I have just come back from an automation brand that sells servo amplifiers and has its motors made under contract. They want an AC servo motor without a holding brake, for pick-and-place axes and indexing tables. Volume is 100,000 a year. It sells in the middle of the market: cost matters, but a field failure costs them more.

**Rating.** 400 W at 3,000 rpm, 102 V and 150 Hz; 6,000 rpm at most. Torque is 1.3 N m continuous and 3.8 N m peak. Their amplifier has a 340 V DC link and gives 2.7 A, or 8.1 A for peaks.

**Mounting.** 60 mm square flange, pilot 50 h7 and 3 mm high, four M5 screws on a 70 mm circle. Shaft 14 h6, 30 mm out, with a 5 x 5 x 20 key set 3 mm from the tip and an M4 thread 15 mm deep in its end.

**Room and mass.** At most 110 mm behind the mounting face, inside the 60 mm square. Only the connectors may stand out, both on one side. At most 1.5 kg.

**Shaft load.** 245 N across at mid-length, with 98 N along it either way, for 20,000 hours at 3,000 rpm.

**Position.** Absolute, 18 bits a turn, over RS-485. The turn count must survive power-off on the amplifier's battery.

**Cables.** Their plugs exist already, each held by two M2 screws. The power plug takes four 1.2 x 0.6 mm tabs at 3.6 mm pitch, and earth must make first. The encoder plug takes nine 1 mm pins on a 2.5 mm grid.

**Surroundings.** Factory air up to 40 °C, dust and hose water: IP65 with plugs fitted, except where the shaft comes out. Customers bolt it to an aluminium plate, typically 250 x 250 x 12 mm.

**Design reasoning**

**What the numbers ask for**

150 Hz at 50 turns a second means three pole pairs, so six poles. The amplifier sets the torque constant: 1.3 / 2.7 = 0.48 N m/A. The 340 V link limits back voltage at 6,000 rpm, and the 102 V rating limits it at 3,000.

The side load sits 15 mm ahead of the face. With bearing centres 5.5 and 70 mm behind the face, the front bearing carries 245 x 85 / 64.5 = 323 N and the rear one 78 N.

**Getting 1.3 N m into 110 mm**

The 60 mm square leaves room for a 56 mm stator, with 2 mm of frame at the flats. I choose a 34 mm bore and a 42 mm stack.

Ferrite magnets have about a third of neodymium's strength, so they would need a stack of about 126 mm. Neodymium it is: twelve N42SH segments, 3 mm thick at the middle.

A winding spread over many slots crosses its phases at the ends. Three 4.5 mm bundles in place of one add about 9 mm at each end, which takes a 98.5 mm motor past 116. Nine teeth with one coil each avoid this.

A one-piece stator needs a lane for the winding needle. About 2 mm a slot costs each coil its last two layers, 12 turns of 82, and 2.7 A then makes only 2.7 x 0.49 x 70 / 82 = 1.13 N m. So each tooth is a separate stack, wound in the open and closed into a ring by tongue and groove.

**Why 82 turns**

Three 82-turn coils in series make a phase. With a gap field of about 0.8 T, torque per ampere is 3√2 x 0.84 x 246 x 0.8 x 0.017 x 0.042 = 0.50 N m, or about 0.49 after drag. The factor 0.84 covers the winding and the offset of the magnet rows.

Back voltage at 3,000 rpm is 0.50 x 314 / √3 = 91 V between lines. Hot resistance adds 15 V, and I estimate 109 V with inductance, 7% over the rating. Peak torque pulls the other way: 8.1 x 0.49 = 4.0 N m if the iron doesn't saturate. It begins to, and with magnets at 105 °C I expect eighty turns to need 8.3 A. Fewer turns would cure the voltage, but the hot peak must be met: that takes 80 x 8.3 / 8.1 = 82 turns. The slot holds them, with the seventh layer, the tightest, 0.08 mm clear of the liner's flap. The link can supply 109 V, so I ask the buyer: may the rating say so, or should I work out a longer, dearer stack with fewer turns of thicker wire? With cold magnets I estimate 99.4 V at 3,000 rpm, so at 6,000 rpm the back voltage crests at 99.4 x 2 x √2 = 281 V, below the link.

Nine teeth and six poles cog every 20 degrees. Two magnet rows offset by 10 degrees cancel the main part of it.

**Taking the heat out**

Each coil has 0.80 ohm, so hot copper loses 9 x 0.80 x 1.38 x 2.7² = 72 W. The 0.5 mm wire carries almost 14 A/mm², which only works with a good path outward. Alumina-filled epoxy fills the winding, and the aluminium frame is shrunk on with 0.1 mm of interference. It grows 0.05 mm more than the iron by 100 °C and still grips. At 400 W, which is 1.27 N m, I estimate a winding at 117 °C on the customer's plate, and a few degrees more at 1.3 N m.

Film liners and PPS insulators are sized for 340 V. The end sheets of each stack are cut back so that the insulator's skirt overlaps the liner by 2 mm.

**An extruded frame between two castings**

A cast can needs draft: 1 degree over 64 mm is 1.1 mm, more than half the wall. An extrusion keeps the wall even and carries the tie-screw ports and the corner recesses for the M5 heads at no extra step. It is sawn, machined, painted and laser-marked. Front and rear brackets are die-cast A380, with turned seats and spigots.

Four M3 tie screws clamp the three together. At 1,500 N each, friction holds about 4 x 1,500 x 0.12 x 0.028 = 20 N m against 3.8.

**Bearings for 20,000 hours**

A 6202 locates the shaft in front. Pulling outward, 98 N adds to the 40 N preload, so the equivalent load is 0.56 x 323 + 1.9 x 138 = 443 N. With a 7.65 kN rating that gives about 28,600 hours. A 6002 would fit too, but reaches only about 13,000.

When hot, the aluminium seat opens about 0.02 mm round the outer ring. A screwed retainer clamps the ring so that it can't creep. The 6001 at the rear slides against a wave washer, because the frame grows more than the shaft.

The shaft is C45, turned and ground. Bending at the front bearing is 245 x 20.5 / 331 = 15 MPa. Even four times that, for the notch of the circlip groove, is 60 MPa against a fatigue strength of about 250 MPa for C45, so the customer's 14 mm end sets its size, not strength.

**Reading five seconds of arc**

18 bits is 4.9 arc seconds a step. A magnet read on the shaft's end can err by 0.3 degrees, over 200 steps, so I use it only to count turns. A 30 mm glass disc is read optically at 12.5 mm radius, where 0.01 mm off centre is already 33 steps. The hub is therefore tightened first, and the disc is then centred on the running shaft and bonded. The board floats on its two screws until it is aligned. The turn counter sits under its middle, 0.55 mm from the magnet; a controller and the RS-485 line driver sit on top. The battery feeds only the turn counter.

**Wires and water**

Each phase contact is one tinned brass strip from plug tab to connection board, so there are no power leads inside. The earth tab stands 1.5 mm higher than the phases and is screwed to bare frame. Six encoder wires run in a loop long enough to set the cover aside, and a guard keeps them off the disc.

O-rings on both spigots are squeezed 22%, and the cover's foam gasket goes from 1.5 to 1 mm. Receptacles sit on sealant.

**Tooling at 100,000 a year**

This volume pays for dies and moulds. Laminations interlock in the die, so each stack leaves it as one piece. Insulators, receptacles, sensor holder and encoder cover are moulded with draft; only the cover needs a slide. Shaft, hub and balance rings are turned. Bearings, magnets, O-rings, glass disc, chips and small screws are bought.

**Building and servicing it**

1. Wind the teeth, close the ring, solder the connection board and shrink the frame on.
2. Fit the power connector, solder its phases and pot.
3. Build and balance the rotor, then hang the retainer and bearings on it.
4. Screw the retainer into the front bracket, with the driver passing outside the rotor.
5. Lower the stator over the rotor, add the rear bracket and tighten the tie screws.
6. Fit and align the encoder, store the pole angle and close the cover.

The cover comes off with four screws. A bearing change means aligning the encoder again, and a potted stator can only be replaced.

**Check against the brief**

- 400 W, 1.3 N m at 2.7 A: 1.3 x 314 = 408 W, but the current isn't shown. 1.3 / 0.49 = 2.65 A leaves only 2%, on an estimated gap field, so the torque constant is to be measured before release; a shortfall needs the longer stack.
- 102 V: missed, about 109 V; a question to the buyer.
- 3.8 N m at 8.1 A: not shown. Cool, 8.1 x 0.49 = 3.97 N m leaves 4% before saturation. With hot magnets 82 turns only just reach it by estimate, 8.3 x 80 / 82 = 8.1 A, so the coils are to be tested hot, with the same remedy.
- 6,000 rpm: link voltage suffices at no load; torque there to be tested.
- Flange, pilot, shaft, key and thread: met, with 60 mm square, 50 h7 x 3, four holes on 70 mm, 30 mm of shaft, a 5 x 5 x 20 key 3 mm from the tip and M4 x 15. The shaft's end is ground to h6, 13.989 to 14 mm.
- Length: met, 98.5 mm. Body inside 60 mm square: missed. Frame and encoder cover are drawn at the full 60 mm and the rear bracket at 59.97 mm, so paint and scatter stand out; all three must be drawn smaller. A stuck-on label would add 0.1 mm, so the rating is laser-marked in the frame's paint. Connectors on one side: met.
- Mass: met by estimate, 1.28 kg; to be weighed.
- Shaft load for 20,000 hours: met on bearing fatigue; grease life to be tested.
- 18 bits, RS-485 and turn count: disc, detector, turn counter and line driver provided; the board's tracks, small parts and program are still to be worked out, and accuracy to be tested.
- Early earth: met, by 1.5 mm. Plugs: tabs, pins, pitches and M2 threads are as asked, but the brief gives neither the shells' outlines nor their screw spacing, so I ask the buyer for drawings.
- IP65: to be tested. The shaft exit is open, so a wet gearbox needs its own seal.
- 40 °C air: to be tested.
- Cost: not costed.

The model below has neither the board's tracks and small parts nor a slimmer body or a longer stack. Its release waits for the board, the slimmer body, the buyer's answers on voltage and plugs and all that is still to be weighed, costed or tested above.

design.py (build123d, millimetres) builds the pieces and their assembly, and ends with product, the parts list, where each made piece names the folder of its shop programs. Its other words: bodies: what moves as one, the first standing still; joins: how the copies of a body hold; joints: a tree, each at 0 in the pose drawn; flexible: thin and springy; cables: drawn only; order: each copy with the way it comes from, and how far; show: about six seconds of the product at work; stands: false if it is held, hung or bolted down; mounted: what a wall, door or bench holds; yearly: how many are made in a year; spec: the ratings, loads, sizes and flows of such a product; drives: what moves each axis; tolerances: datums, sizes and fits that matter, by piece. Part 1 of 2:

FILE: design.py
"""400 W AC servo motor: 60 mm flange, six poles, nine teeth, optical absolute encoder, no brake.

Motor coordinates: z is the depth behind the mounting face, +x is the connectors' side, -y the marked one.
"""

import math

from build123d import *


# ---- Mounting face: the usual 60 mm servo flange (pilot 50 h7, four M5 on a 70 circle, shaft 14 h6)
SIDE = 60
HALF = SIDE / 2
FLANGE_T = 7
FLANGE_CORNER = 3.5
PILOT_D = 50
PILOT_BAND = 0.025  # h7
PILOT_H = 3
MOUNT_CIRCLE = 70
MOUNT_HOLE = 5.8
SHAFT_HOLE = 17

# ---- Body
FLAT = 20  # half the width of each side, between the corner recesses
FACET = 22.4  # where a recess's wall meets its diagonal floor
FRAME_FRONT = 9
FRAME_REAR = 73
BRACKET_REAR = 76.5
LENGTH = 98.5
SCREW_CIRCLE = 62
TIE_ANGLE = 60  # first of four tie screws
COVER_ANGLE = 30  # first of four cover screws
TIE_HOLE = 3.4  # drilled, in the rear bracket
TIE_PORT = 3.8  # in the frame, as extruded: its 0.4 of play a side takes the profile's 0.3 of scatter
TIE_SEAT = 74.5
TIE_NOTCH = 3.2
TIE_LENGTH = 71
TIE_THREAD = 10
TIE_SHANK = 2.68  # the blank that M3 is rolled on
TIE_HEAD = (5.5, 2)
TIE_SOCKET = (2, 1.3)  # across flats, depth
LEAD_IN = 0.4
CAST_DRAFT = 2
CAST_FILLET = 0.8
STOCK = 0.5  # left on the castings for turning

# ---- Dowels: one clocks each bracket on the frame, one the stator in it
DOWEL_D = 2
DOWEL_HOLE = 2.15  # in the brackets, which their spigots centre
DOWEL_AT = (-27.9, -11.7)
DOWEL_L = 8
DOWEL_IN = 5
STATOR_DOWEL = (4, 2.9)  # length, and how far its tip lies under the frame's side

# ---- Spigots and their seals
FRONT_SPIGOT = 55
REAR_SPIGOT = 56
SPIGOT_PLAY = 0.04
SPIGOT_L = 3
CORD = 1
GLAND_DEPTH = 0.78
GLAND_W = 1.4
GLAND_LAND = 0.6  # between the bracket's face and the groove

# ---- Bearings: 6202 in front, 6001 at the rear, both shielded and greased for life
FRONT_BEARING = (15, 35, 11)
REAR_BEARING = (12, 28, 8)
REAR_BEARING_Z = 66
JOURNAL_FIT = 0.005  # k5: takes 0.007 on average of the C3 bearings' 0.011 to 0.025 of radial clearance
SEAT_FIT = 0.01  # H7
SEAT_RING = (27.5, 1.5)  # O-ring in the rear seat: it centres the sliding outer ring, stops its creep and keeps the wave washer in
SEAT_GLAND = (1.2, 2)  # depth, width
RETAINER = (48, 29, 2)  # outside, bore, thickness
RETAINER_CIRCLE = 41
RETAINER_HOLE = 2.7
RETAINER_PINCH = 0.25  # the outer ring stands this proud of the hub: 0.08 with the narrowest ring (10.88) in the deepest seat
RETAINER_PEG = (2.2, 1)  # half-sheared; it clocks the retainer: across, high
RETAINER_PEG_HOLE = (2.5, 1.5)
RETAINER_THREAD = (4.8, 5.6)  # depth of thread and drill
FRONT_HUB_R = 21
FRONT_SHOULDER_R = 14.5
FRONT_WALL = 1.5
FRONT_FLOOR = 4
REAR_HUB_END = 65.7
REAR_HUB_R = 16.1
REAR_FLOOR = 73.5
REAR_HOLE = 14
WAVE_H = 1.4
SHAFT_CLIP_GROOVE = (14.3, 1.1)  # DIN 471, 15 x 1

# ---- Stator
TEETH = 9
TOOTH_PITCH = 360 / TEETH
STATOR_CLOCK = 31.7  # first tooth; the last one's groove then lies on the stator's dowel
SHRINK = 0.1  # the frame goes on at 200 C, and still grips at 100 C, when it has grown 0.05 more than the iron
STATOR_D = REAR_SPIGOT + SHRINK
STATOR_BORE = 34
SHEET = 0.35
SHEETS = 120
STACK = round(SHEET * SHEETS, 2)
STACK_FRONT = 20
STACK_REAR = STACK_FRONT + STACK
TOOTH_W = 5.6
TIP_ROOT = 17.9
TIP_EDGE = (17.1, 5)
YOKE_X = 24.4
YOKE_FLAT = 7.4
YOKE_JOINT_R = 24.8
TONGUE_AT = 26.8
TONGUE_R = 0.6
SLOT_CORNER = 0.4
BACK_GROOVE = (2.4, 1.2)  # width, depth: for the winder's chuck and the stator's dowel
DIMPLE = (1.2, 0.2)  # the interlock, half-sheared: across, high
DIMPLE_GRIP = 0.01
TOOTH_DIMPLES = [(20, 0), (24.5, 0)]
# The winding is insulated for a 230 V amplifier with a 340 V link. At each end of a stack some sheets are cut back, and the
# insulator's skirt takes their place, so that the liner laps over 2 mm of plastic before it ends
END_SHEETS = 6
SKIRT_L = END_SHEETS * SHEET
SKIRT_T = 0.8
SKIRT_PLAY = 0.03
LINER_T = 0.2
LINER_L = STACK - 0.2
LINER_TIP_LEG = 3.1  # 0.8 past the tooth's tip
LINER_FLAP_END = 17.6  # radius; the flap closes over the coil and parts it from the next phase
LINER_PLAY = 0.03  # between the flap and the slot's middle
SADDLE_H = 0.9
SADDLE_R = 0.8
CHEEK_IN = 17.1
CHEEK_OUT = 26
CHEEK_R = 26.6
CHEEK_IN_W = 12.4  # both cheeks are as wide as the coil that lies against them
CHEEK_OUT_W = 14.6
CHEEK_IN_H = 4.5
CHEEK_OUT_H = 5.6
CHEEK_PLAY = 0.12  # to the slot's middle
TAIL_SLOT = 0.7  # holds a coil's end upright under its hole in the board
BOARD_PEG = (25.1, 0)
BOARD_PEG_D = 1.2
BOARD_PEG_L = 1.7  # the pegs enter the board before the coils' ends do
BOARD_PEG_HOLE = 1.5
WIRE = 0.566  # 0.5 of copper with grade 2 enamel, at its largest (IEC 60317)
LAYER = 0.49
COIL_LAYERS = (10, 10, 10, 10, 10, 10, 10, 7, 5)  # 82 turns; each layer nests in the one below, in a window of 6.1
COIL_IN = TIP_ROOT + LINER_T
COIL_OUT = YOKE_X - LINER_T
COIL_CORE_W = TOOTH_W + 2 * LINER_T
TAIL_AT = (24.8, 2.1)
TAIL_HOLE = 0.9
TAIL_L = 1.2
LINK_BOARD_Z = STACK_REAR + CHEEK_OUT_H
LINK_BOARD_T = 0.8
LINK_BOARD_TOP = LINK_BOARD_Z + LINK_BOARD_T
LINK_BOARD_D = 54
LINK_BOARD_BORE = 35
BARRIER = (55.5, 0.25)  # outside, thickness
POTTING_FRONT = 13.5
POTTING_REAR = 69.5  # the resin covers the board, its joints and the phase contacts' tails

# ---- Rotor
SHAFT_D = 14
SHAFT_OUT = 30
KEY_W = 5  # DIN 6885 A
KEY_SEAT_W = 4.97  # P9
KEY_L = 20
KEY_SEAT = 3
KEY_HUB = 2.3
KEY_Z = -SHAFT_OUT + 3 + KEY_L / 2
END_THREAD = (4, 15, 18.5)  # M4, its depth and the drill's
ROTOR_CLOCK = 180
# Inside the motor
POLES = 6
SKEW = 10
COLLAR_D = 19
CORE_SEAT = 16
PRESS = 0.04
CORE_D = 26.6
CORE_L = STACK / 2
CORE_DIMPLE_R = 10.7
RIB_W = 0.8
RIB_H = 0.6
MAGNET_T = 3
MAGNET_EDGE = 1
GLUE_LINE = 0.02
BAND_T = 0.2
RING_D = 32.5
RING_T = 3
RING_EDGE = 0.3
NECK_D = 10.8
STUB_D = 8
STUB_FLAT = (3.5, 0.6)  # from the axis, from the shoulder
SHAFT_END = 86.3

# ---- Encoder
ENCODER_FLOOR = 78
COVER_PILOT_D = 49.2
COVER_PILOT_TOP = 79.2
COVER_PILOT_BORE = 46.6
HOLDER_T = 2
HOLDER_D = 35.6
HOLDER_BORE = 11.6
HOLDER_SPIGOT_L = 1.5
GUARD = (16.1, 1.4, 110)  # keeps the harness off the disc: inner radius, wall, degrees
POST_AT = 19.5
POST_D = 6.6
POST_HOLE = 2.9
TRACK_R = 12.5
LAMP_D = 4.7
LAMP_H = 4.5
TOWER_D = 7.2
TOWER_H = 6
HUB_Z = 81  # the shaft's shoulder, on which the hub stops
HUB_D = 16
HUB_FLANGE_D = 18
HUB_FLANGE_T = 1
HUB_L = 5.5
HUB_PLAY = 0.02
HUB_EDGE = 0.3
SET_SCREW_Z = 2.3
SET_SCREW_L = 4
SET_SCREW_ANGLES = (-45, 45)  # each bears on a flat
TURN_MAGNET = (10, 1.5)  # for the turn counter
DISC_D = 30
DISC_BORE = 12
DISC_T = 1
DISC_PLAY = 0.2  # it is centred optically on the running shaft, with the hub already tight, before the glue sets
DISC_GAP = 0.5  # 0.2 is left with all lengths at their scatter (0.12) and the front bearing's end play taken up (0.18)
MASK = (4, 5, 0.3)
DETECTOR = (5, 7, 1)
DISC_Z = HUB_Z + HUB_L
ENCODER_BOARD_Z = DISC_Z + DISC_T + DISC_GAP + MASK[2] + DETECTOR[2]
ENCODER_BOARD_T = 1.2
ENCODER_BOARD_D = 46
ENCODER_BOARD_FLAT = 16
ENCODER_BOARD_TOP = ENCODER_BOARD_Z + ENCODER_BOARD_T
# The board floats 0.35 each way on its screws; an aligner moves it by two holes until the mask lies on the running tracks, then it is screwed tight
BOARD_HOLE = 3.2
BOARD_WASHER = (6, 2.7, 0.5)  # ISO 7089, M2.5
ALIGNER_POINTS = [(8, 18.5), (8, -18.5)]
ALIGNER_HOLE = 1.5
LAMP_PAD = (-20.5, 1.3)
LAMP_PAD_HOLE = 0.8
SOCKET_AT = (0, -10.3)
SOCKET = (4.1, 10.75, 4.3)  # JST GH, six ways
PLUG = (5.7, 8.75, 3)
PLUG_PITCH = 1.25
TURN_COUNTER = (3, 3, 0.75)  # under the board's middle, over its magnet
CONTROLLER = (5, 5, 0.9)
CONTROLLER_AT = (-8, 8)
LINE_DRIVER = (4.9, 6, 1.75)
LINE_DRIVER_AT = (-8, -10)

# ---- Encoder cover
GASKET_T = 1.5
GASKET_GAP = 1
COVER_FRONT = BRACKET_REAR + GASKET_GAP
EAR_REAR = COVER_FRONT + 2.8
SCALLOP_R = 3.6
COVER_RECESS_R = 4.7
COVER_WALL = 2.6
COVER_DRAFT = 0.7
COVER_HOLE = 3.4
STOP_PAD_D = 5.4
SEAT_X = 29.5
POCKET = (15, 11.6)
BOSS_D = 4.8  # for the encoder receptacle's screws
BOSS_HOLE = (1.8, 5.2)

# ---- Connectors: sizes run along the motor, across it, and outward
ENCODER_PLUG_AT = (-11, (COVER_FRONT + LENGTH) / 2)
ENCODER_BASE = (21, 27, 3.5)
ENCODER_STEP = (18.5, 24, 0.8)
ENCODER_CAP = (15.5, 21, 7.5)
ENCODER_CAP_R = 2.8
POWER_PLUG_AT = (6.5, 62)
POWER_BASE = (19, 28, 3)
POWER_CAP = (11.5, 18, 6.8)
POWER_CAP_R = 4.3
POWER_CAP_CROWN = (7, 14, 0.5)
POWER_HOLES = (6.5, 10.5)  # the plug's two M2 screws go into moulded-in inserts; the frame is closed under them
POWER_SCREW_ALONG = (6, 0.8)  # the receptacle's own screws, one on each side of it
M2_HOLE = 2.2
M2_SEAT = (4.3, 1.65)  # counterbore
# Under the caps and the bases
CAP_WALL = 1
CAP_GRIP = 0.2
MOULDED_PLAY = 0.25  # on a spigot's or seat's width
SHROUD_WALL = 1.1
PLASTIC_DRAFT = 1
POWER_THREAD = (4.5, 5.2)  # depth of thread and drill
TAB = (1.2, 0.6)
TAB_BEND = 0.6
TAB_POINT = 0.3
POWER_PITCH = 3.6
PHASE_TAB_H = 4
EARTH_TAB_H = 5.5  # the earth makes first and breaks last
CELL_WALL = (1, 4.5)  # thickness, height: 2.8 through air and 11 along the plastic from tab to tab
PHASE_LEG_Z = 1.1
PHASE_SHIFT = 1.3  # a phase's tail lies so far beside its tab, clear of the coils' ends
PHASE_TAIL_X = 21.6  # where it ends on the connection board
PHASE_PAD = (3, 1.5)
WINDOW = (3.6, 12)  # behind the stator's iron
WINDOW_AT = (-6.3, -0.5)
WINDOW_DEPTH = 5.2
WINDOW_SPIGOT = 2.4
EARTH_AT = (-5.9, 10)
EARTH_EYE = (6, 3.2)
EARTH_SEAT = (6.2, 0.4)  # spot-faced and masked: across, deep
EARTH_THREAD = (5.25, 6)  # M3: depth of thread and drill
SIGNAL_PITCH = 2.5
SIGNAL_PIN = (1, 7.8)  # across, length from the shoulder
SIGNAL_SHOULDER = (2, 0.8)
SIGNAL_BARREL = (1.7, 1.1, 4)  # outside, bore, length
SIGNAL_ROOM = (7.8, 1)  # behind the contacts; one pour of epoxy in it seals all nine and embeds their shoulders: across, deep
PIN_PLAY = 0.1
INSERT_D = 3
INSERT_L = 2
ENCODER_HOLES = (3.2, 6.2)  # on one diagonal the receptacle's screws, on the other the plug's inserts
TAPPING_HOLE = 2.4
TAPPING_SEAT = (4.5, 2.1)  # counterbore
CORED = (16.5, 3, 2.3)
CORED_PITCH = 20

# ---- Packing
RUBBER_Z = -18.5
RUBBER_W = 5
RUBBER_T = 1
RUBBER_TILT = 18
RUBBER_CROSSING = 110

FLAT_HEADS = {2.5: (4.7, 1.5)}  # ISO 7046: across, high
COUNTERSINKS = {d: d + 2 * high for d, (_, high) in FLAT_HEADS.items()}

BASE = (Align.CENTER, Align.CENTER, Align.MIN)
TOP = (Align.CENTER, Align.CENTER, Align.MAX)


def polar(radius, angle):
    return radius * math.cos(math.radians(angle)), radius * math.sin(math.radians(angle))


def turn(point, angle):
    (x, y), (c, s) = point, polar(1, angle)
    return x * c - y * s, x * s + y * c


def slope(angle):
    return math.tan(math.radians(angle))


def level(z):
    return Plane.XY.offset(z)


def four(radius, first):
    return [polar(radius, first + 90 * k) for k in range(4)]


SCREW_X, SCREW_Y = polar(SCREW_CIRCLE / 2, COVER_ANGLE)
MOUNT_POINTS = four(MOUNT_CIRCLE / 2, 45)
TIE_POINTS = four(SCREW_CIRCLE / 2, TIE_ANGLE)
COVER_POINTS = four(SCREW_CIRCLE / 2, COVER_ANGLE)
POST_POINTS = [(0, POST_AT), (0, -POST_AT)]
RETAINER_POINTS = four(RETAINER_CIRCLE / 2, 45)
TOOTH_ANGLES = [STATOR_CLOCK + TOOTH_PITCH * k for k in range(TEETH)]
RETAINER_PEG_AT = (RETAINER_CIRCLE / 2, 0)
CORE_DIMPLES = [polar(CORE_DIMPLE_R, a) for a in (60, 180, 300)]
LAMP_PADS = [(LAMP_PAD[0], s * LAMP_PAD[1]) for s in (1, -1)]
POWER_SCREW_POINTS = [(along, s * POWER_HOLES[1]) for along, s in zip(POWER_SCREW_ALONG, (-1, 1))]
PLUG_SCREW_POINTS = [(s * POWER_HOLES[0], s * POWER_HOLES[1]) for s in (-1, 1)]
STATOR_DOWEL_AT = (1.5, -POWER_HOLES[1])
EARTH_TAB, *PHASE_TABS = [(0, (1.5 - k) * POWER_PITCH) for k in range(4)]  # earth, U, V, W
PHASE_TAILS = [POWER_PLUG_AT[0] + across + PHASE_SHIFT for _, across in PHASE_TABS]
SIGNAL_PIN_POINTS = [(i * SIGNAL_PITCH, j * SIGNAL_PITCH) for i in (-1, 0, 1) for j in (-1, 0, 1)]
ENCODER_INSERT_POINTS = [(s * ENCODER_HOLES[0], s * ENCODER_HOLES[1]) for s in (1, -1)]
ENCODER_SCREW_POINTS = [(-x, y) for x, y in ENCODER_INSERT_POINTS]
POWER_FACE = Plane((HALF, *POWER_PLUG_AT), x_dir=(0, 0, -1), z_dir=(1, 0, 0))
ENCODER_FACE = Plane((SEAT_X, *ENCODER_PLUG_AT), x_dir=(0, 0, -1), z_dir=(1, 0, 0))


# ---------------------------------------------------------------- sketches that several pieces share
def rounded(corners, plane=Plane.XY):
    """A polygon through (x, y) or (x, y, fillet radius)."""
    with BuildSketch(plane) as sketch:
        Polygon(*[c[:2] for c in corners], align=None)
        for x, y, *radius in corners:
            if radius and radius[0]:
                fillet(sketch.vertices().sort_by_distance((x, y, 0))[0], radius[0])
    return sketch.sketch


def section(corners):
    """Half a section through the z axis, as (radius, z)."""
    return rounded(corners, Plane.XZ)


def eightfold(octant):
    """The corners of a square-symmetric outline, from those between 0 and 45 degrees."""
    quarter = octant + [(y, x, r) for x, y, r in reversed(octant) if x != y]
    return [(*turn((x, y), 90 * k), r) for k in range(4) for x, y, r in quarter]


BODY_CORNERS = eightfold([(HALF, FLAT, 0.6), (FACET, FLAT, 1)])


def notches(points, radius, z):
    """The body's corner tips, cleared round screw heads."""
    with BuildSketch(level(z)) as sketch:
        with Locations(*[(x + math.copysign(10 - radius, x), y + math.copysign(10 - radius, y)) for x, y in points]):
            RectangleRounded(20, 20, radius)
    return sketch.sketch


def gland(spigot, face, way):
    """A spigot's outside with its O-ring groove and lead-in, from the face to the tip."""
    r, floor = (spigot - SPIGOT_PLAY) / 2, spigot / 2 - GLAND_DEPTH
    steps = [(r, 0), (r, GLAND_LAND), (floor, GLAND_LAND), (floor, GLAND_LAND + GLAND_W), (r, GLAND_LAND + GLAND_W), (r, SPIGOT_L - LEAD_IN),
             (r - LEAD_IN, SPIGOT_L)]
    return [(radius, face + way * along) for radius, along in steps]


# ---------------------------------------------------------------- housing
FRONT_SEAT_R = (FRONT_BEARING[1] + SEAT_FIT) / 2
REAR_SEAT_R = (REAR_BEARING[1] + SEAT_FIT) / 2
REAR_SEAT_END = REAR_BEARING_Z + REAR_BEARING[2] + WAVE_H
FRONT_SPIGOT_END = FRAME_FRONT + SPIGOT_L
FRONT_HUB_END = FRONT_BEARING[2] - RETAINER_PINCH
REAR_SPIGOT_END = FRAME_REAR - SPIGOT_L
SEAT_RING_Z = REAR_BEARING_Z + REAR_BEARING[2] / 2
DOWEL_DEPTH = DOWEL_L - DOWEL_IN + 0.6  # in the front bracket


def front_casting():
    """The front bracket as it leaves the die, which parts at the back of the flange."""
    pilot, spigot, seat = PILOT_D / 2 + STOCK, FRONT_SPIGOT / 2 + STOCK, FRONT_SEAT_R
    face, hub, clip_room = FRAME_FRONT + STOCK, FRONT_HUB_END + STOCK, FRONT_WALL - PILOT_H + STOCK
    with BuildPart() as casting:
        with BuildSketch(level(FLANGE_T)):
            RectangleRounded(SIDE, SIDE, FLANGE_CORNER)
        extrude(amount=-(FLANGE_T + STOCK), taper=CAST_DRAFT)
        extrude(rounded(BODY_CORNERS, level(FLANGE_T)), amount=face - FLANGE_T, taper=CAST_DRAFT)
        revolve(section([(0, -PILOT_H), (pilot - 0.2, -PILOT_H), (pilot, -STOCK, CAST_FILLET), (pilot + 1, -STOCK), (pilot + 1, 0), (0, 0)]), Axis.Z)
        revolve(section([(0, FRAME_FRONT), (spigot + 1, FRAME_FRONT), (spigot + 1, face), (spigot, face, CAST_FILLET), (spigot - 0.2, FRONT_SPIGOT_END),
                         (0, FRONT_SPIGOT_END)]), Axis.Z)
        # Cored ring between hub and spigot, with three ribs and five bosses for the retainer's screws and peg
        revolve(section([(0, hub), (FRONT_HUB_R, hub), (FRONT_HUB_R + 0.5, FRONT_FLOOR, 0.9), (24.8, FRONT_FLOOR, 0.9), (25.3, FRONT_SPIGOT_END),
                         (0, FRONT_SPIGOT_END)]), Axis.Z, mode=Mode.SUBTRACT)
        for angles, width, top in (((90, 180, 270), 2.6, FRONT_FLOOR + 4), ((0, 45, 135, 225, 315), 6, hub)):
            with BuildSketch(level(FRONT_FLOOR - 0.5)):
                with Locations(*[Location(polar(FRONT_HUB_R + 2, a), a) for a in angles]):
                    Rectangle(6, width)
            extrude(amount=top - FRONT_FLOOR + 0.5, taper=4)
        # Cored bearing seat and shaft hole
        revolve(section([(0, -PILOT_H), (SHAFT_HOLE / 2 - STOCK - 0.1, -PILOT_H), (SHAFT_HOLE / 2 - STOCK + 0.1, clip_room),
                         (FRONT_SHOULDER_R - STOCK - 0.1, clip_room, CAST_FILLET),
                         (FRONT_SHOULDER_R - STOCK + 0.1, STOCK), (seat - 0.85, STOCK, CAST_FILLET), (seat - 0.25, hub), (0, hub)]), Axis.Z,
                mode=Mode.SUBTRACT)
        # Cored mounting holes, and pockets that even out the walls
        with Locations(*[(x, y, -STOCK) for x, y in MOUNT_POINTS]):
            Cone(MOUNT_HOLE / 2 - 0.75, MOUNT_HOLE / 2 - 0.25, FLANGE_T + STOCK, align=BASE, mode=Mode.SUBTRACT)
        with Locations(*[(x, y, face) for x, y in COVER_POINTS]):
            Cone(1.25, 1.65, 6, align=TOP, mode=Mode.SUBTRACT)
    return casting.part


def front_bore():
    """The turned inside of the front bracket, from the spigot's end to the pilot's face."""
    room, seat, clip_room = RETAINER[0] / 2 + 0.6, FRONT_SEAT_R, FRONT_WALL - PILOT_H
    return [(room, FRONT_SPIGOT_END), (room, FRONT_HUB_END), (seat + LEAD_IN, FRONT_HUB_END), (seat, FRONT_HUB_END - LEAD_IN), (seat, 0),
            (FRONT_SHOULDER_R, 0), (FRONT_SHOULDER_R, clip_room), (SHAFT_HOLE / 2, clip_room), (SHAFT_HOLE / 2, -PILOT_H)]


def make_front_bracket():
    pilot = PILOT_D / 2
    with BuildPart() as bracket:
        add(front_casting())
        # Mounting face and pilot
        revolve(section([(pilot - LEAD_IN, -PILOT_H), (SIDE, -PILOT_H), (SIDE, 0), (pilot, 0), (pilot, LEAD_IN - PILOT_H)]), Axis.Z, mode=Mode.SUBTRACT)
        # Frame's seat, spigot and bearing seat
        revolve(section([(SIDE, FRAME_FRONT), *gland(FRONT_SPIGOT, FRAME_FRONT, 1), (SIDE, FRONT_SPIGOT_END)]), Axis.Z, mode=Mode.SUBTRACT)
        revolve(section([(0, FRONT_SPIGOT_END), *front_bore(), (0, -PILOT_H)]), Axis.Z, mode=Mode.SUBTRACT)
        with Locations(*MOUNT_POINTS):
            Hole(MOUNT_HOLE / 2)
        with Locations(*[(x, y, FRAME_FRONT) for x, y in TIE_POINTS]):
            CounterSinkHole(3 / 2, 3 / 2 + LEAD_IN / 2, counter_sink_angle=90)  # M3
        with Locations((*DOWEL_AT, FRAME_FRONT)):
            Cylinder(DOWEL_HOLE / 2, DOWEL_DEPTH, align=TOP, mode=Mode.SUBTRACT)
        with Locations((*RETAINER_PEG_AT, FRONT_HUB_END)):
            Cylinder(RETAINER_PEG_HOLE[0] / 2, RETAINER_PEG_HOLE[1], align=TOP, mode=Mode.SUBTRACT)
        with Locations(*[(x, y, FRONT_HUB_END) for x, y in RETAINER_POINTS]):
            Cylinder(2.5 / 2, RETAINER_THREAD[0], align=TOP, mode=Mode.SUBTRACT)  # M2.5, blind
            Cylinder(2.05 / 2, RETAINER_THREAD[1], align=TOP, mode=Mode.SUBTRACT)
    return bracket.part


def make_bearing_retainer():
    # Clamps the front bearing's outer ring; its screws lie outside the rotor, where a straight driver reaches them
    outside, bore, thick = RETAINER
    with BuildPart() as retainer:
        Cylinder(outside / 2, thick, align=BASE)
        Hole(bore / 2)
        with Locations(*[(x, y, thick) for x, y in RETAINER_POINTS]):
            CounterSinkHole(RETAINER_HOLE / 2, COUNTERSINKS[2.5] / 2, counter_sink_angle=90)
        with Locations(RETAINER_PEG_AT):
            Cylinder(RETAINER_PEG[0] / 2, RETAINER_PEG[1], align=TOP)
        with Locations((*RETAINER_PEG_AT, thick)):
            Cylinder(RETAINER_PEG[0] / 2, RETAINER_PEG[1], align=TOP, mode=Mode.SUBTRACT)
    return retainer.part


def tie_screw_profile(threaded):
    """Half the section; threaded is the tip's diameter, before or after rolling."""
    (head, high), shank_r, runout = TIE_HEAD, TIE_SHANK / 2, TIE_THREAD - TIE_LENGTH
    thread = [(threaded / 2, 0.4 - TIE_LENGTH), (threaded / 2, runout), (shank_r, runout + 0.3)]
    return [(0, -TIE_LENGTH), (shank_r - 0.25, -TIE_LENGTH), *thread, (shank_r, -0.2), (shank_r + 0.2, 0), (head / 2, 0), (head / 2, high - 0.3),
            (head / 2 - 0.3, high), (0, high)]


def make_tie_screw():
    with BuildPart() as screw:
        revolve(section(tie_screw_profile(3)), Axis.Z)  # M3, class 10.9
        with BuildSketch(level(TIE_HEAD[1])):
            RegularPolygon(TIE_SOCKET[0] / 2, 6, major_radius=False)
        extrude(amount=-TIE_SOCKET[1], mode=Mode.SUBTRACT)
    return screw.part


def frame_bore():
    # The frame's inside, from the rear: the stator goes in up to the shoulder
    front, rear = FRONT_SPIGOT / 2, REAR_SPIGOT / 2
    return [(rear + LEAD_IN, FRAME_REAR), (rear, FRAME_REAR - LEAD_IN), (rear, STACK_FRONT), (front, STACK_FRONT), (front, FRAME_FRONT + LEAD_IN),
            (front + LEAD_IN, FRAME_FRONT)]


def window(play):
    """The frame's window for the phase contacts, or with play the spigot that fills it."""
    with BuildSketch() as slot:
        with Locations(WINDOW_AT):
            SlotOverall(WINDOW[1] - play, WINDOW[0] - play, rotation=90)
    return slot.sketch


def make_frame():
    with BuildPart() as frame:
        extrude(rounded(BODY_CORNERS, level(FRAME_FRONT)), amount=FRAME_REAR - FRAME_FRONT)
        revolve(section([(0, FRAME_REAR), *frame_bore(), (0, FRAME_FRONT)]), Axis.Z, mode=Mode.SUBTRACT)
        with Locations(*TIE_POINTS):
            Hole(TIE_PORT / 2)
        with Locations((*DOWEL_AT, FRAME_FRONT + DOWEL_IN / 2), (*DOWEL_AT, FRAME_REAR - DOWEL_IN / 2)):
            Cylinder(DOWEL_D / 2, DOWEL_IN, mode=Mode.SUBTRACT)
        # Under the power receptacle: window, stator's dowel, M2 through the thin wall and blind in the thick one, earth seat with its M3
        extrude(POWER_FACE * window(0), amount=-WINDOW_DEPTH, mode=Mode.SUBTRACT)
        with Locations(POWER_FACE):
            with Locations(STATOR_DOWEL_AT):
                Cylinder(DOWEL_D / 2, POWER_THREAD[0], align=TOP, mode=Mode.SUBTRACT)
            with Locations(*POWER_SCREW_POINTS):
                Cylinder(2 / 2, POWER_THREAD[0], align=TOP, mode=Mode.SUBTRACT)
                Cylinder(1.6 / 2, POWER_THREAD[1], align=TOP, mode=Mode.SUBTRACT)
            with Locations(EARTH_AT):
                Cylinder(EARTH_SEAT[0] / 2, EARTH_SEAT[1], align=TOP, mode=Mode.SUBTRACT)
                Cylinder(3 / 2, EARTH_THREAD[0], align=TOP, mode=Mode.SUBTRACT)
                Cylinder(2.5 / 2, EARTH_THREAD[1], align=TOP, mode=Mode.SUBTRACT)
    return frame.part


def rear_casting():
    """The rear bracket as it leaves the die, which parts at the front of the rim. Only the rim shows."""
    face, spigot, tip = FRAME_REAR - STOCK, REAR_SPIGOT / 2 + STOCK, REAR_SPIGOT_END - STOCK
    pilot, floor, seat_end = COVER_PILOT_D / 2 + STOCK, ENCODER_FLOOR + STOCK, REAR_SEAT_END - STOCK
    with BuildPart() as casting:
        extrude(rounded(BODY_CORNERS, level(face)), amount=BRACKET_REAR - FRAME_REAR + 2 * STOCK, taper=CAST_DRAFT)
        extrude(notches(TIE_POINTS, TIE_NOTCH, TIE_SEAT), amount=3, taper=-CAST_DRAFT, mode=Mode.SUBTRACT)
        # Cover's pilot, spigot, hub and the cored ring between them
        revolve(section([(0, BRACKET_REAR), (pilot, BRACKET_REAR), (pilot - 0.2, COVER_PILOT_TOP), (COVER_PILOT_BORE / 2 - 0.3, COVER_PILOT_TOP),
                         (COVER_PILOT_BORE / 2 - STOCK, floor), (0, floor)]), Axis.Z)
        revolve(section([(0, FRAME_REAR), (0, REAR_HUB_END), (REAR_HUB_R + 0.1, REAR_HUB_END), (REAR_HUB_R + 1, tip), (spigot - 0.2, tip),
                         (spigot, face, CAST_FILLET), (spigot + 1, face), (spigot + 1, FRAME_REAR)]), Axis.Z)
        revolve(section([(REAR_HUB_R - 0.05, REAR_HUB_END - 1), (27.3, REAR_HUB_END - 1), (25, REAR_FLOOR, 1), (REAR_HUB_R + 0.6, REAR_FLOOR, 1)]), Axis.Z,
                mode=Mode.SUBTRACT)
        # Cored bearing seat and shaft hole
        revolve(section([(0, REAR_HUB_END), (REAR_SEAT_R - 0.25, REAR_HUB_END), (REAR_SEAT_R - 0.8, seat_end, CAST_FILLET), (REAR_HOLE / 2 - 0.3, seat_end),
                         (REAR_HOLE / 2 - 0.7, floor), (0, floor)]), Axis.Z, mode=Mode.SUBTRACT)
    return casting.part


def rear_bore():
    """The turned inside of the rear bracket, from the hub's end to the encoder's floor."""
    return [(REAR_SEAT_R + LEAD_IN, REAR_HUB_END), (REAR_SEAT_R, REAR_HUB_END + LEAD_IN), (REAR_SEAT_R, REAR_SEAT_END), (REAR_HOLE / 2, REAR_SEAT_END),
            (REAR_HOLE / 2, ENCODER_FLOOR - LEAD_IN), (REAR_HOLE / 2 + LEAD_IN, ENCODER_FLOOR), (COVER_PILOT_BORE / 2, ENCODER_FLOOR),
            (COVER_PILOT_BORE / 2, COVER_PILOT_TOP)]


def make_rear_bracket():
    pilot = COVER_PILOT_D / 2
    with BuildPart() as bracket:
        add(rear_casting())
        # Frame's seat and spigot, gasket face and cover's pilot, bearing seat and encoder's floor
        revolve(section([(SIDE, FRAME_REAR), *gland(REAR_SPIGOT, FRAME_REAR, -1), (23, REAR_SPIGOT_END), (23, REAR_HUB_END), (SIDE, REAR_HUB_END)]), Axis.Z,
                mode=Mode.SUBTRACT)
        revolve(section([(pilot, BRACKET_REAR), (SIDE, BRACKET_REAR), (SIDE, COVER_PILOT_TOP), (pilot - LEAD_IN, COVER_PILOT_TOP),
                         (pilot, COVER_PILOT_TOP - LEAD_IN)]), Axis.Z, mode=Mode.SUBTRACT)
        revolve(section([(0, REAR_HUB_END), *rear_bore(), (0, COVER_PILOT_TOP)]), Axis.Z, mode=Mode.SUBTRACT)
        with Locations((0, 0, SEAT_RING_Z)):
            Cylinder(REAR_SEAT_R + SEAT_GLAND[0], SEAT_GLAND[1], mode=Mode.SUBTRACT)
        with Locations(*[(x, y, ENCODER_FLOOR) for x, y in TIE_POINTS]):
            Hole(TIE_HOLE / 2)
        with Locations((*DOWEL_AT, ENCODER_FLOOR)):
            Hole(DOWEL_HOLE / 2)
        with Locations(*[(x, y, ENCODER_FLOOR) for x, y in COVER_POINTS]):
            Hole(3 / 2)  # M3
        with Locations(*[(x, y, ENCODER_FLOOR) for x, y in POST_POINTS]):
            Hole(2.5 / 2)  # M2.5
    return bracket.part


# ---------------------------------------------------------------- stator
TIP_SLOPE = math.degrees(math.atan2(TIP_ROOT - TIP_EDGE[0], TIP_EDGE[1] - TOOTH_W / 2))
YOKE_JOINT = polar(YOKE_JOINT_R, TOOTH_PITCH / 2)
YOKE_SLOPE = math.degrees(math.atan2(YOKE_X - YOKE_JOINT[0], YOKE_JOINT[1] - YOKE_FLAT))


def mirrored(half):
    return rounded([(x, -y, *r) for x, y, *r in half] + half[::-1])


def beside_slot(radius, by):
    """A point so far from the slot's middle, on the tooth's side."""
    return turn((radius, -by), TOOTH_PITCH / 2)


def tooth_outline(cut_back=0):
    """One tooth along +x with its share of the yoke; cut back, it has no tips and leaves room for the skirt."""
    flank, yoke, start = TOOTH_W / 2 - cut_back, YOKE_X + cut_back, STATOR_BORE / 2 - 2
    tip = [(start, flank)] if cut_back else [(start, TIP_EDGE[1]), TIP_EDGE, (TIP_ROOT, flank, SLOT_CORNER)]
    joint = YOKE_JOINT_R + cut_back / polar(1, YOKE_SLOPE - TOOTH_PITCH / 2)[0]
    blank = mirrored([*tip, (yoke, flank, SLOT_CORNER), (yoke, YOKE_FLAT + cut_back * slope(YOKE_SLOPE / 2)), beside_slot(joint, 0), beside_slot(HALF + 1, 0)])
    with BuildSketch() as outline:
        add(blank)
        Circle(STATOR_D / 2, mode=Mode.INTERSECT)
        Circle(STATOR_BORE / 2, mode=Mode.SUBTRACT)
    return outline.sketch


def lamination_outline(cut_back=0):
    """A tooth with a tongue on one side, a groove on the other and a groove in its back."""
    tooth = tooth_outline(cut_back)
    with BuildSketch() as outline:
        add(tooth)
        with Locations(polar(TONGUE_AT, TOOTH_PITCH / 2)):
            Circle(TONGUE_R)
        with Locations(polar(TONGUE_AT, -TOOTH_PITCH / 2)):
            Circle(TONGUE_R + GLUE_LINE, mode=Mode.SUBTRACT)
        with Locations((STATOR_D / 2, 0)):
            RectangleRounded(2 * BACK_GROOVE[1], BACK_GROOVE[0], 0.2, mode=Mode.SUBTRACT)
    return outline.sketch


def interlocked(outline, dimples, parting):
    """A sheet whose pegs the die presses into the pits of the next. A stack's parting sheet is pierced instead, so that it ends the stack."""
    across, high = DIMPLE
    with BuildPart() as sheet:
        extrude(outline, amount=SHEET, dir=(0, 0, 1))
        with Locations(*dimples):
            Cylinder(across / 2, SHEET if parting else high, align=BASE, mode=Mode.SUBTRACT)
        if not parting:
            with Locations(*[(x, y, SHEET) for x, y in dimples]):
                Cylinder((across + DIMPLE_GRIP) / 2, high, align=BASE)
    return sheet.part


def make_stator_lamination():
    return interlocked(lamination_outline(), TOOTH_DIMPLES, False)


def make_stator_end_lamination():
    return interlocked(lamination_outline(SKIRT_T), TOOTH_DIMPLES, False)


def make_stator_parting_lamination():
    return interlocked(lamination_outline(SKIRT_T), TOOTH_DIMPLES, True)


def liner_line():
    """The liner's outer face: along the tip, the flank and the yoke, then in along the slot's middle. Its corners, and the heading between them."""
    leg, fold = polar(LINER_TIP_LEG, 90 + TIP_SLOPE), YOKE_JOINT_R + LINER_PLAY * slope(YOKE_SLOPE - TOOTH_PITCH / 2)
    corners = [(TIP_ROOT + leg[0], TOOTH_W / 2 + leg[1]), (TIP_ROOT, TOOTH_W / 2), (YOKE_X, TOOTH_W / 2), (YOKE_X, YOKE_FLAT),
               beside_slot(fold, LINER_PLAY), beside_slot(LINER_FLAP_END, LINER_PLAY)]
    return corners, [TIP_SLOPE - 90, 0, 90, 90 + YOKE_SLOPE, 180 + TOOTH_PITCH / 2]


def make_slot_liner():
    """A strip of film that wraps one side of a coil; its flap stands open for winding and is then folded shut."""
    corners, headings = liner_line()
    outer, inner = [], []
    for (x, y), before, after in zip(corners, [headings[0], *headings], [*headings, headings[-1]]):
        dx, dy = polar(LINER_T / polar(1, (after - before) / 2)[0], (before + after) / 2 + 90)
        outer.append((x, y, SLOT_CORNER * (before != after)))
        inner.append((x + dx, y + dy, (SLOT_CORNER - LINER_T) * (before != after)))
    with BuildPart() as liner:
        extrude(rounded(outer + inner[::-1]), amount=LINER_L / 2, both=True)
    return liner.part


def insulator_plan(half):
    """An outline that is symmetric about the tooth, kept clear of the bore, the frame and the next tooth."""
    shape, share = mirrored(half), mirrored([beside_slot(CHEEK_IN - 3, CHEEK_PLAY), beside_slot(HALF, CHEEK_PLAY)])
    with BuildSketch() as plan:
        add(shape)
        add(share, mode=Mode.INTERSECT)
        Circle(CHEEK_R, mode=Mode.INTERSECT)
        Circle(CHEEK_IN, mode=Mode.SUBTRACT)
    return plan.sketch


def inner_cheek():
    return insulator_plan([(CHEEK_IN - 2, CHEEK_IN_W / 2), (COIL_IN, CHEEK_IN_W / 2)])


def outer_cheek():
    return insulator_plan([(COIL_OUT, CHEEK_OUT_W / 2), (CHEEK_OUT, CHEEK_OUT_W / 2)])


def yoke_flange():
    """It stays inside the tongue, so that the wound teeth slide together."""
    return insulator_plan([(COIL_OUT, CHEEK_OUT_W / 2), beside_slot(YOKE_JOINT_R - LINER_T, 0), beside_slot(TONGUE_AT - TONGUE_R - 0.2, 0),
                           (CHEEK_OUT, CHEEK_OUT_W / 2)])


def make_insulator():
    """Caps one end of a tooth: a saddle for the wire between two cheeks, a skirt down into both slots, and a peg for the board."""
    w = COIL_CORE_W / 2
    skirt = (tooth_outline() & insulator_plan([(0, HALF), (HALF, HALF)])) - tooth_outline(SKIRT_T - SKIRT_PLAY)
    pillars = outer_cheek() - [Pos(TAIL_AT[0], s * TAIL_AT[1]) * Rectangle(4, TAIL_SLOT) for s in (1, -1)]
    with BuildPart() as insulator:
        extrude(rounded([(-w, 0), (w, 0), (w, SADDLE_H, SADDLE_R), (-w, SADDLE_H, SADDLE_R)], Plane.YZ.offset(COIL_IN - 0.1)), amount=COIL_OUT - COIL_IN + 0.2)
        extrude(inner_cheek(), amount=CHEEK_IN_H, dir=(0, 0, 1), taper=PLASTIC_DRAFT / 2)
        extrude(yoke_flange(), amount=SADDLE_H, dir=(0, 0, 1))
        extrude(Pos(0, 0, SADDLE_H) * pillars, amount=CHEEK_OUT_H - SADDLE_H, dir=(0, 0, 1), taper=PLASTIC_DRAFT)
        extrude(skirt, amount=SKIRT_L - SKIRT_PLAY, dir=(0, 0, -1))
        with Locations((*BOARD_PEG, CHEEK_OUT_H)):
            Cone(BOARD_PEG_D / 2, BOARD_PEG_D / 2 - 0.15, BOARD_PEG_L, align=BASE)
    return insulator.part


# Where the wires lie in the coil's section, as (x, height over the liner); each layer starts from the yoke's side
TURNS = [(COIL_OUT - WIRE * (k + 0.5 + n % 2 / 2), WIRE / 2 + LAYER * n) for n, count in enumerate(COIL_LAYERS) for k in range(count)]
OUTER_TURNS = sorted((x, h) for x, h in TURNS if not any(above > h and abs(beside - x) < 0.6 * WIRE for beside, above in TURNS))
COIL_BUILD = OUTER_TURNS[-1][1] + WIRE / 2


def wound(crests):
    """A bundle round the tooth and both saddles, whose outside runs through crests."""
    bundle = [(COIL_IN, 0), (COIL_IN, crests[0][1] - LAYER), *crests, (COIL_OUT, crests[-1][1] - LAYER), (COIL_OUT, 0)]
    with BuildPart() as coil:
        for side in (1, -1):
            w, h = side * COIL_CORE_W / 2, side * (STACK / 2 + SADDLE_H)
            with BuildLine() as path:
                FilletPolyline((0, w, 0), (0, w, h), (0, -w, h), (0, -w, 0), radius=SADDLE_R)
            sweep(rounded([(x, w + side * y) for x, y in bundle[::-side]]), path.line)
    return coil.part


def make_coil():
    """The wire as it lies on a tooth, in ordered layers; both ends rise in the slots of the rear cheek."""
    top = STACK / 2 + CHEEK_OUT_H + TAIL_L
    with BuildPart() as coil:
        add(wound([(x + dx, h + WIRE / 2 - dip) for x, h in OUTER_TURNS for dx, dip in ((0.04 - WIRE / 2, 0.2), (0, 0), (WIRE / 2 - 0.04, 0.2))]))
        for side, build in ((-1, WIRE), (1, COIL_BUILD - 2 * WIRE)):
            z = STACK / 2 + SADDLE_H + build
            with BuildLine() as tail:
                FilletPolyline((COIL_OUT - WIRE, side * TAIL_AT[1], z), (TAIL_AT[0], side * TAIL_AT[1], z), (TAIL_AT[0], side * TAIL_AT[1], top), radius=0.4)
            with BuildSketch(Plane(tail.line @ 0, z_dir=(1, 0, 0))):
                Circle(WIRE / 2 - 0.02)
            sweep(path=tail.line)
    return coil.part


def make_potting():
    """Filled epoxy, cast under vacuum round a mandrel. It embeds the coil ends, the connection board and the phase contacts, and leads heat to the frame."""
    # It also creeps between the turns and into the thin gaps that are left open here
    bore, gap, w = CHEEK_IN + 0.05, 0.05, COIL_CORE_W / 2
    steps = [(x - WIRE / 2, h + WIRE / 2) for k, (x, h) in enumerate(OUTER_TURNS) if not k or h > OUTER_TURNS[k - 1][1]]
    wedge = [(steps[-1][0] + WIRE, w + COIL_BUILD + gap), (COIL_OUT - WIRE / 2, w + COIL_BUILD + gap), beside_slot(YOKE_JOINT_R - 2 * LINER_T, LINER_T + 2 * gap)]
    with BuildPart() as wound_tooth:
        for start, build in steps:
            start = start - WIRE if build > steps[0][1] else COIL_IN - 2 * gap
            with BuildSketch(Plane.YZ.offset(start)):
                RectangleRounded(2 * (w + build), STACK + 2 * (SADDLE_H + build), SADDLE_R + build)
            extrude(amount=YOKE_X - start)
        for start, end, width, high in ((CHEEK_IN - 2, COIL_IN, CHEEK_IN_W, CHEEK_IN_H), (COIL_OUT, CHEEK_OUT, CHEEK_OUT_W, CHEEK_OUT_H)):
            with Locations(((start + end) / 2, 0)):
                Box(end - start + 2 * gap, width + 2 * gap, STACK + 2 * (high + gap))
        with Locations(BOARD_PEG):
            Cylinder(BOARD_PEG_HOLE / 2, STACK + 2 * (CHEEK_OUT_H + BOARD_PEG_L))
        with Locations(*[(TAIL_AT[0], s * TAIL_AT[1]) for s in (1, -1)]):
            Cylinder(WIRE / 2 + gap, STACK / 2 + CHEEK_OUT_H + TAIL_L, align=BASE)
    with BuildPart() as resin:
        revolve(section([(bore, STACK_FRONT), (bore, POTTING_FRONT), (FRONT_SPIGOT / 2, POTTING_FRONT), (FRONT_SPIGOT / 2, STACK_FRONT)]), Axis.Z)
        revolve(section([(bore, STACK_REAR), (REAR_SPIGOT / 2, STACK_REAR), (REAR_SPIGOT / 2, POTTING_REAR), (bore, POTTING_REAR)]), Axis.Z)
        with BuildSketch(POWER_FACE.offset(-WINDOW_SPIGOT)):
            add(window(MOULDED_PLAY))
            split(bisect_by=Plane.YZ.offset(POWER_PLUG_AT[1] - POTTING_REAR))
        extrude(amount=WINDOW_SPIGOT - WINDOW_DEPTH)
        flanges = [(YOKE_JOINT_R - LINER_T - gap, STACK_FRONT - SADDLE_H - gap), (CHEEK_R + gap, STACK_REAR + SADDLE_H + gap)]
        revolve(section([flanges[0], (flanges[1][0], flanges[0][1]), flanges[1], (flanges[0][0], flanges[1][1])]), Axis.Z, mode=Mode.SUBTRACT)
        for angle in TOOTH_ANGLES:
            add(Location((0, 0, STACK_FRONT + STACK / 2), (0, 0, angle)) * wound_tooth.part, mode=Mode.SUBTRACT)
        extrude(Pos(0, 0, LINK_BOARD_Z) * link_board_outline(), amount=LINK_BOARD_T, mode=Mode.SUBTRACT)
        extrude(POWER_FACE * window(MOULDED_PLAY), amount=-WINDOW_SPIGOT, mode=Mode.SUBTRACT)
        with Locations(*[(PHASE_TAIL_X, y, LINK_BOARD_TOP) for y in PHASE_TAILS]):
            Box(HALF - PHASE_TAIL_X, *TAB, align=(Align.MIN, Align.CENTER, Align.MIN), mode=Mode.SUBTRACT)
        for angle in TOOTH_ANGLES:
            for side in (1, -1):
                extrude(rounded([turn((x, side * y), angle) for x, y in wedge], level(STACK_FRONT)), amount=STACK, dir=(0, 0, 1))
    return resin.part


def link_board_outline(outside=LINK_BOARD_D):
    with BuildSketch() as outline:
        Circle(outside / 2)
        Circle(LINK_BOARD_BORE / 2, mode=Mode.SUBTRACT)
    return outline.sketch


def make_connection_board():
    with BuildPart() as board:
        extrude(link_board_outline(), amount=LINK_BOARD_T)
        with Locations(*[turn((TAIL_AT[0], s * TAIL_AT[1]), a) for a in TOOTH_ANGLES for s in (1, -1)]):
            Hole(TAIL_HOLE / 2)
        with Locations(*[turn(BOARD_PEG, a) for a in TOOTH_ANGLES]):
            Hole(BOARD_PEG_HOLE / 2)
    return board.part


def make_barrier():
    """Film on the resin, a second layer between the live joints and the rear bracket."""
    with BuildPart() as barrier:
        extrude(link_board_outline(BARRIER[0]), amount=BARRIER[1])
    return barrier.part


# ---------------------------------------------------------------- rotor
RING_FRONT = STACK_FRONT - RING_T
REAR_JOURNAL_END = REAR_BEARING_Z + REAR_BEARING[2] + LEAD_IN
# (diameter, from, to), from the tip; behind the pilot
SHAFT_STEPS = [(SHAFT_D, -SHAFT_OUT, -PILOT_H), (FRONT_BEARING[0] + JOURNAL_FIT, -PILOT_H, FRONT_BEARING[2]), (COLLAR_D, FRONT_BEARING[2], RING_FRONT),
               (CORE_SEAT, RING_FRONT, REAR_BEARING_Z), (REAR_BEARING[0] + JOURNAL_FIT, REAR_BEARING_Z, REAR_JOURNAL_END),
               (NECK_D, REAR_JOURNAL_END, HUB_Z), (STUB_D - HUB_PLAY, HUB_Z, SHAFT_END)]
KEYWAYS = [(SHAFT_D / 2 - KEY_SEAT, KEY_Z), (CORE_SEAT / 2 - KEY_SEAT, STACK_FRONT + CORE_L)]  # floor, middle


def make_shaft():
    thread, _, drilled = END_THREAD
    with BuildPart() as shaft:
        for d, start, end in SHAFT_STEPS:
            with Locations((0, 0, start)):
                Cylinder(d / 2, end - start, align=BASE)
        leading = [(d, start if end <= FRONT_BEARING[2] else end) for d, start, end in SHAFT_STEPS if d != COLLAR_D]
        chamfer([e for e in shaft.edges().filter_by(GeomType.CIRCLE) if any(abs(e.radius - d / 2) + abs(e.arc_center.Z - z) < 1e-4 for d, z in leading)],
                LEAD_IN)
        with BuildSketch():
            Circle(COLLAR_D / 2)
            Circle(SHAFT_CLIP_GROOVE[0] / 2, mode=Mode.SUBTRACT)
        extrude(amount=-SHAFT_CLIP_GROOVE[1], mode=Mode.SUBTRACT)
        for floor, middle in KEYWAYS:
            with BuildSketch(Plane((floor, 0, middle), x_dir=(0, 0, 1), z_dir=(1, 0, 0))):
                SlotOverall(KEY_L, KEY_SEAT_W)
            extrude(amount=KEY_W, mode=Mode.SUBTRACT)
        # Flats for the encoder hub's set screws
        with Locations(*[Location((*polar(STUB_FLAT[0], a), HUB_Z + STUB_FLAT[1]), (0, 0, a)) for a in SET_SCREW_ANGLES]):
            Box(1, STUB_D, SHAFT_END - HUB_Z, align=(Align.MIN, Align.CENTER, Align.MIN), mode=Mode.SUBTRACT)
        # Tapped end with its centre
        revolve(section([(0, -SHAFT_OUT), (thread / 2 + 0.5, -SHAFT_OUT), (thread / 2, 0.5 - SHAFT_OUT), (thread / 2, drilled - SHAFT_OUT),
                         (0, drilled + 1 - SHAFT_OUT)]), Axis.Z, mode=Mode.SUBTRACT)
    return shaft.part

def rotor_outline():
    # The keyway lies half the skew off a pole, so the rear stack, turned over, offsets its row of magnets
    with BuildSketch() as outline:
        Circle(CORE_D / 2)
        with PolarLocations(CORE_D / 2 - 1 + RIB_H, POLES, SKEW / 2 + 180 / POLES):
            RectangleRounded(2, RIB_W, 0.2)
        Circle(CORE_SEAT / 2 + GLUE_LINE, mode=Mode.SUBTRACT)
        with Locations((CORE_SEAT / 2, 0)):
            RectangleRounded(2 * KEY_HUB, KEY_W + 0.04, 0.25, mode=Mode.SUBTRACT)
    return outline.sketch


def make_rotor_lamination():
    return interlocked(rotor_outline(), CORE_DIMPLES, False)


def make_rotor_parting_lamination():
    return interlocked(rotor_outline(), CORE_DIMPLES, True)


def make_magnet():
    # Thin at its edges, against cogging
    inner = CORE_D / 2 + GLUE_LINE
    half = 180 / POLES - math.degrees((RIB_W / 2 + 0.05) / inner)
    with BuildPart() as magnet:
        with BuildSketch():
            with BuildLine():
                under = ThreePointArc(polar(inner, -half), (inner, 0), polar(inner, half))
                crown = ThreePointArc(polar(inner + MAGNET_EDGE, -half), (CORE_D / 2 + MAGNET_T, 0), polar(inner + MAGNET_EDGE, half))
                Line(under @ 0, crown @ 0)
                Line(under @ 1, crown @ 1)
            make_face()
        extrude(amount=CORE_L / 2 - GLUE_LINE, both=True)
    return magnet.part


def make_magnet_band():
    with BuildPart() as band:
        Cylinder(CORE_D / 2 + MAGNET_T + BAND_T, STACK, align=BASE)
        Hole(CORE_D / 2 + MAGNET_T)
    return band.part


def make_balance_ring():
    # Shrunk on against the rotor's stacks; each rotor's own balancing holes are left out
    with BuildPart() as ring:
        Cylinder(RING_D / 2, RING_T, align=BASE)
        Hole((CORE_SEAT - PRESS) / 2)
        chamfer(ring.edges().filter_by(GeomType.CIRCLE), RING_EDGE)
    return ring.part


def make_rubber_band():
    """Two crossed turns round the shaft and its key."""
    with BuildSketch() as girth:
        Circle(SHAFT_D / 2)
        Rectangle(SHAFT_D / 2 - KEY_SEAT + KEY_W, KEY_W, align=(Align.MIN, Align.CENTER))
        make_hull()
    with BuildPart() as band:
        for tilt, thick in ((RUBBER_TILT, RUBBER_T), (-RUBBER_TILT, 1.5 * RUBBER_T)):
            with BuildPart(mode=Mode.PRIVATE) as loop:
                with BuildSketch():
                    add(girth.sketch)
                    offset(amount=thick)
                    add(girth.sketch, mode=Mode.SUBTRACT)
                extrude(amount=2 * RUBBER_W, both=True)
                with Locations(Rot(0, 0, RUBBER_CROSSING) * Rot(tilt, 0, 0)):
                    Box(SIDE, SIDE, RUBBER_W, mode=Mode.INTERSECT)
            add(loop.part)
    return band.part


# ---------------------------------------------------------------- encoder
def make_encoder_hub():
    flange, seat = HUB_L - HUB_FLANGE_T, (DISC_BORE - DISC_PLAY) / 2
    cup = TURN_MAGNET[0] / 2 + GLUE_LINE
    with BuildPart() as hub:
        revolve(section([(STUB_D / 2 + HUB_EDGE, 0), (HUB_D / 2 - HUB_EDGE, 0), (HUB_D / 2, HUB_EDGE), (HUB_D / 2, flange), (HUB_FLANGE_D / 2, flange),
                         (HUB_FLANGE_D / 2, HUB_L), (seat, HUB_L), (seat, HUB_L + DISC_T), (cup, HUB_L + DISC_T), (cup, HUB_L), (STUB_D / 2, HUB_L),
                         (STUB_D / 2, HUB_EDGE)]), Axis.Z)
        for angle in SET_SCREW_ANGLES:
            with Locations(Location((0, 0, SET_SCREW_Z), (0, 0, angle)) * Rot(0, 90, 0)):
                Cylinder(3 / 2, HUB_D, align=BASE, mode=Mode.SUBTRACT)  # M3
    return hub.part


def make_code_disc():
    with BuildPart() as disc:
        Cylinder(DISC_D / 2, DISC_T, align=BASE)
        Hole(DISC_BORE / 2)
    return disc.part


def make_turn_magnet():
    with BuildPart() as magnet:
        Cylinder(TURN_MAGNET[0] / 2, TURN_MAGNET[1], align=BASE)
    return magnet.part


def make_sensor_holder():
    """Centred in the rear bracket, it carries the lamp under the disc and the board above it."""
    post = ENCODER_BOARD_Z - ENCODER_FLOOR
    with BuildPart() as holder:
        with BuildSketch():
            Circle(HOLDER_D / 2)
            SlotCenterToCenter(2 * POST_AT, POST_D + 0.4, rotation=90)
        extrude(amount=HOLDER_T, taper=PLASTIC_DRAFT)
        Cone((REAR_HOLE - MOULDED_PLAY) / 2 - 0.1, (REAR_HOLE - MOULDED_PLAY) / 2, HOLDER_SPIGOT_L, align=TOP)
        with Locations(*POST_POINTS):
            Cone(POST_D / 2, POST_D / 2 - post * slope(PLASTIC_DRAFT), post, align=BASE)
            Cone(POST_HOLE / 2 + 0.1, POST_HOLE / 2, post, align=BASE, mode=Mode.SUBTRACT)
        radius, wall, arc = GUARD
        with BuildSketch(level(HOLDER_T)):
            SlotArc(CenterArc((0, 0), radius + wall / 2, -arc / 2, arc, mode=Mode.PRIVATE), wall)
        extrude(amount=post - HOLDER_T - 0.3, taper=PLASTIC_DRAFT)
        with Locations((-TRACK_R, 0)):
            Cone(TOWER_D / 2, TOWER_D / 2 - TOWER_H * slope(PLASTIC_DRAFT), TOWER_H, align=BASE)
        with Locations((-TRACK_R, 0, HOLDER_T)):
            Cone((LAMP_D + MOULDED_PLAY) / 2, (LAMP_D + MOULDED_PLAY) / 2 + 0.06, TOWER_H, align=BASE, mode=Mode.SUBTRACT)
        with BuildSketch(level(HOLDER_T)):
            with Locations((-TRACK_R - TOWER_D / 2, 0)):
                Rectangle(TOWER_D, 2.8)  # way out for the lamp's leads
        extrude(amount=TOWER_H, taper=-PLASTIC_DRAFT, mode=Mode.SUBTRACT)
        with Locations((0, 0, -HOLDER_SPIGOT_L)):
            Cone(HOLDER_BORE / 2, HOLDER_BORE / 2 + 0.06, HOLDER_SPIGOT_L + HOLDER_T, align=BASE, mode=Mode.SUBTRACT)
    return holder.part


def make_lamp():
    with BuildPart() as lamp:
        Cylinder(LAMP_D / 2, LAMP_H, align=BASE)
        fillet(lamp.edges().sort_by(Axis.Z)[-1], 1.2)
        with Locations(*[Location((0, s * 0.8, 0.6), (0, -90, 0)) for s in (1, -1)]):
            Cylinder(0.22, 4.2, align=BASE)
    return lamp.part


def make_block(size):
    with BuildPart() as block:
        Box(*size, align=BASE)
    return block.part


def encoder_board_outline():
    with BuildSketch() as outline:
        Circle(ENCODER_BOARD_D / 2)
        split(bisect_by=Plane.YZ.offset(ENCODER_BOARD_FLAT), keep=Keep.BOTTOM)  # room for the harness
    return outline.sketch


def make_encoder_board():
    with BuildPart() as board:
        extrude(encoder_board_outline(), amount=ENCODER_BOARD_T)
        with Locations(*POST_POINTS):
            Hole(BOARD_HOLE / 2)
        with Locations(*ALIGNER_POINTS):
            Hole(ALIGNER_HOLE / 2)
        with Locations(*LAMP_PADS):
            Hole(LAMP_PAD_HOLE / 2)
    return board.part


def make_harness_socket():
    """Open toward +x, with a rib that keys the plug."""
    with BuildPart() as socket:
        Box(*SOCKET, align=BASE)
        with Locations((0.8 + (PLUG[0] - SOCKET[0]) / 2, 0, 0.6)):
            Box(*PLUG, align=BASE, mode=Mode.SUBTRACT)
        with Locations((0, 2, 0.6)):
            Box(SOCKET[0], 0.6, 0.5, align=BASE)
    return socket.part


def make_harness_plug():
    with BuildPart() as plug:
        Box(*PLUG, align=BASE)
        with Locations((0, 2, 0)):
            Box(PLUG[0], 0.7, 0.55, align=BASE, mode=Mode.SUBTRACT)
    return plug.part


# ---------------------------------------------------------------- encoder cover
SCALLOP_X, SCALLOP_Y = SCREW_X - SCALLOP_R, SCREW_Y - SCALLOP_R
CONNECTOR_CORNER = TIE_POINTS[3]  # this corner has no scallop: it carries the receptacle
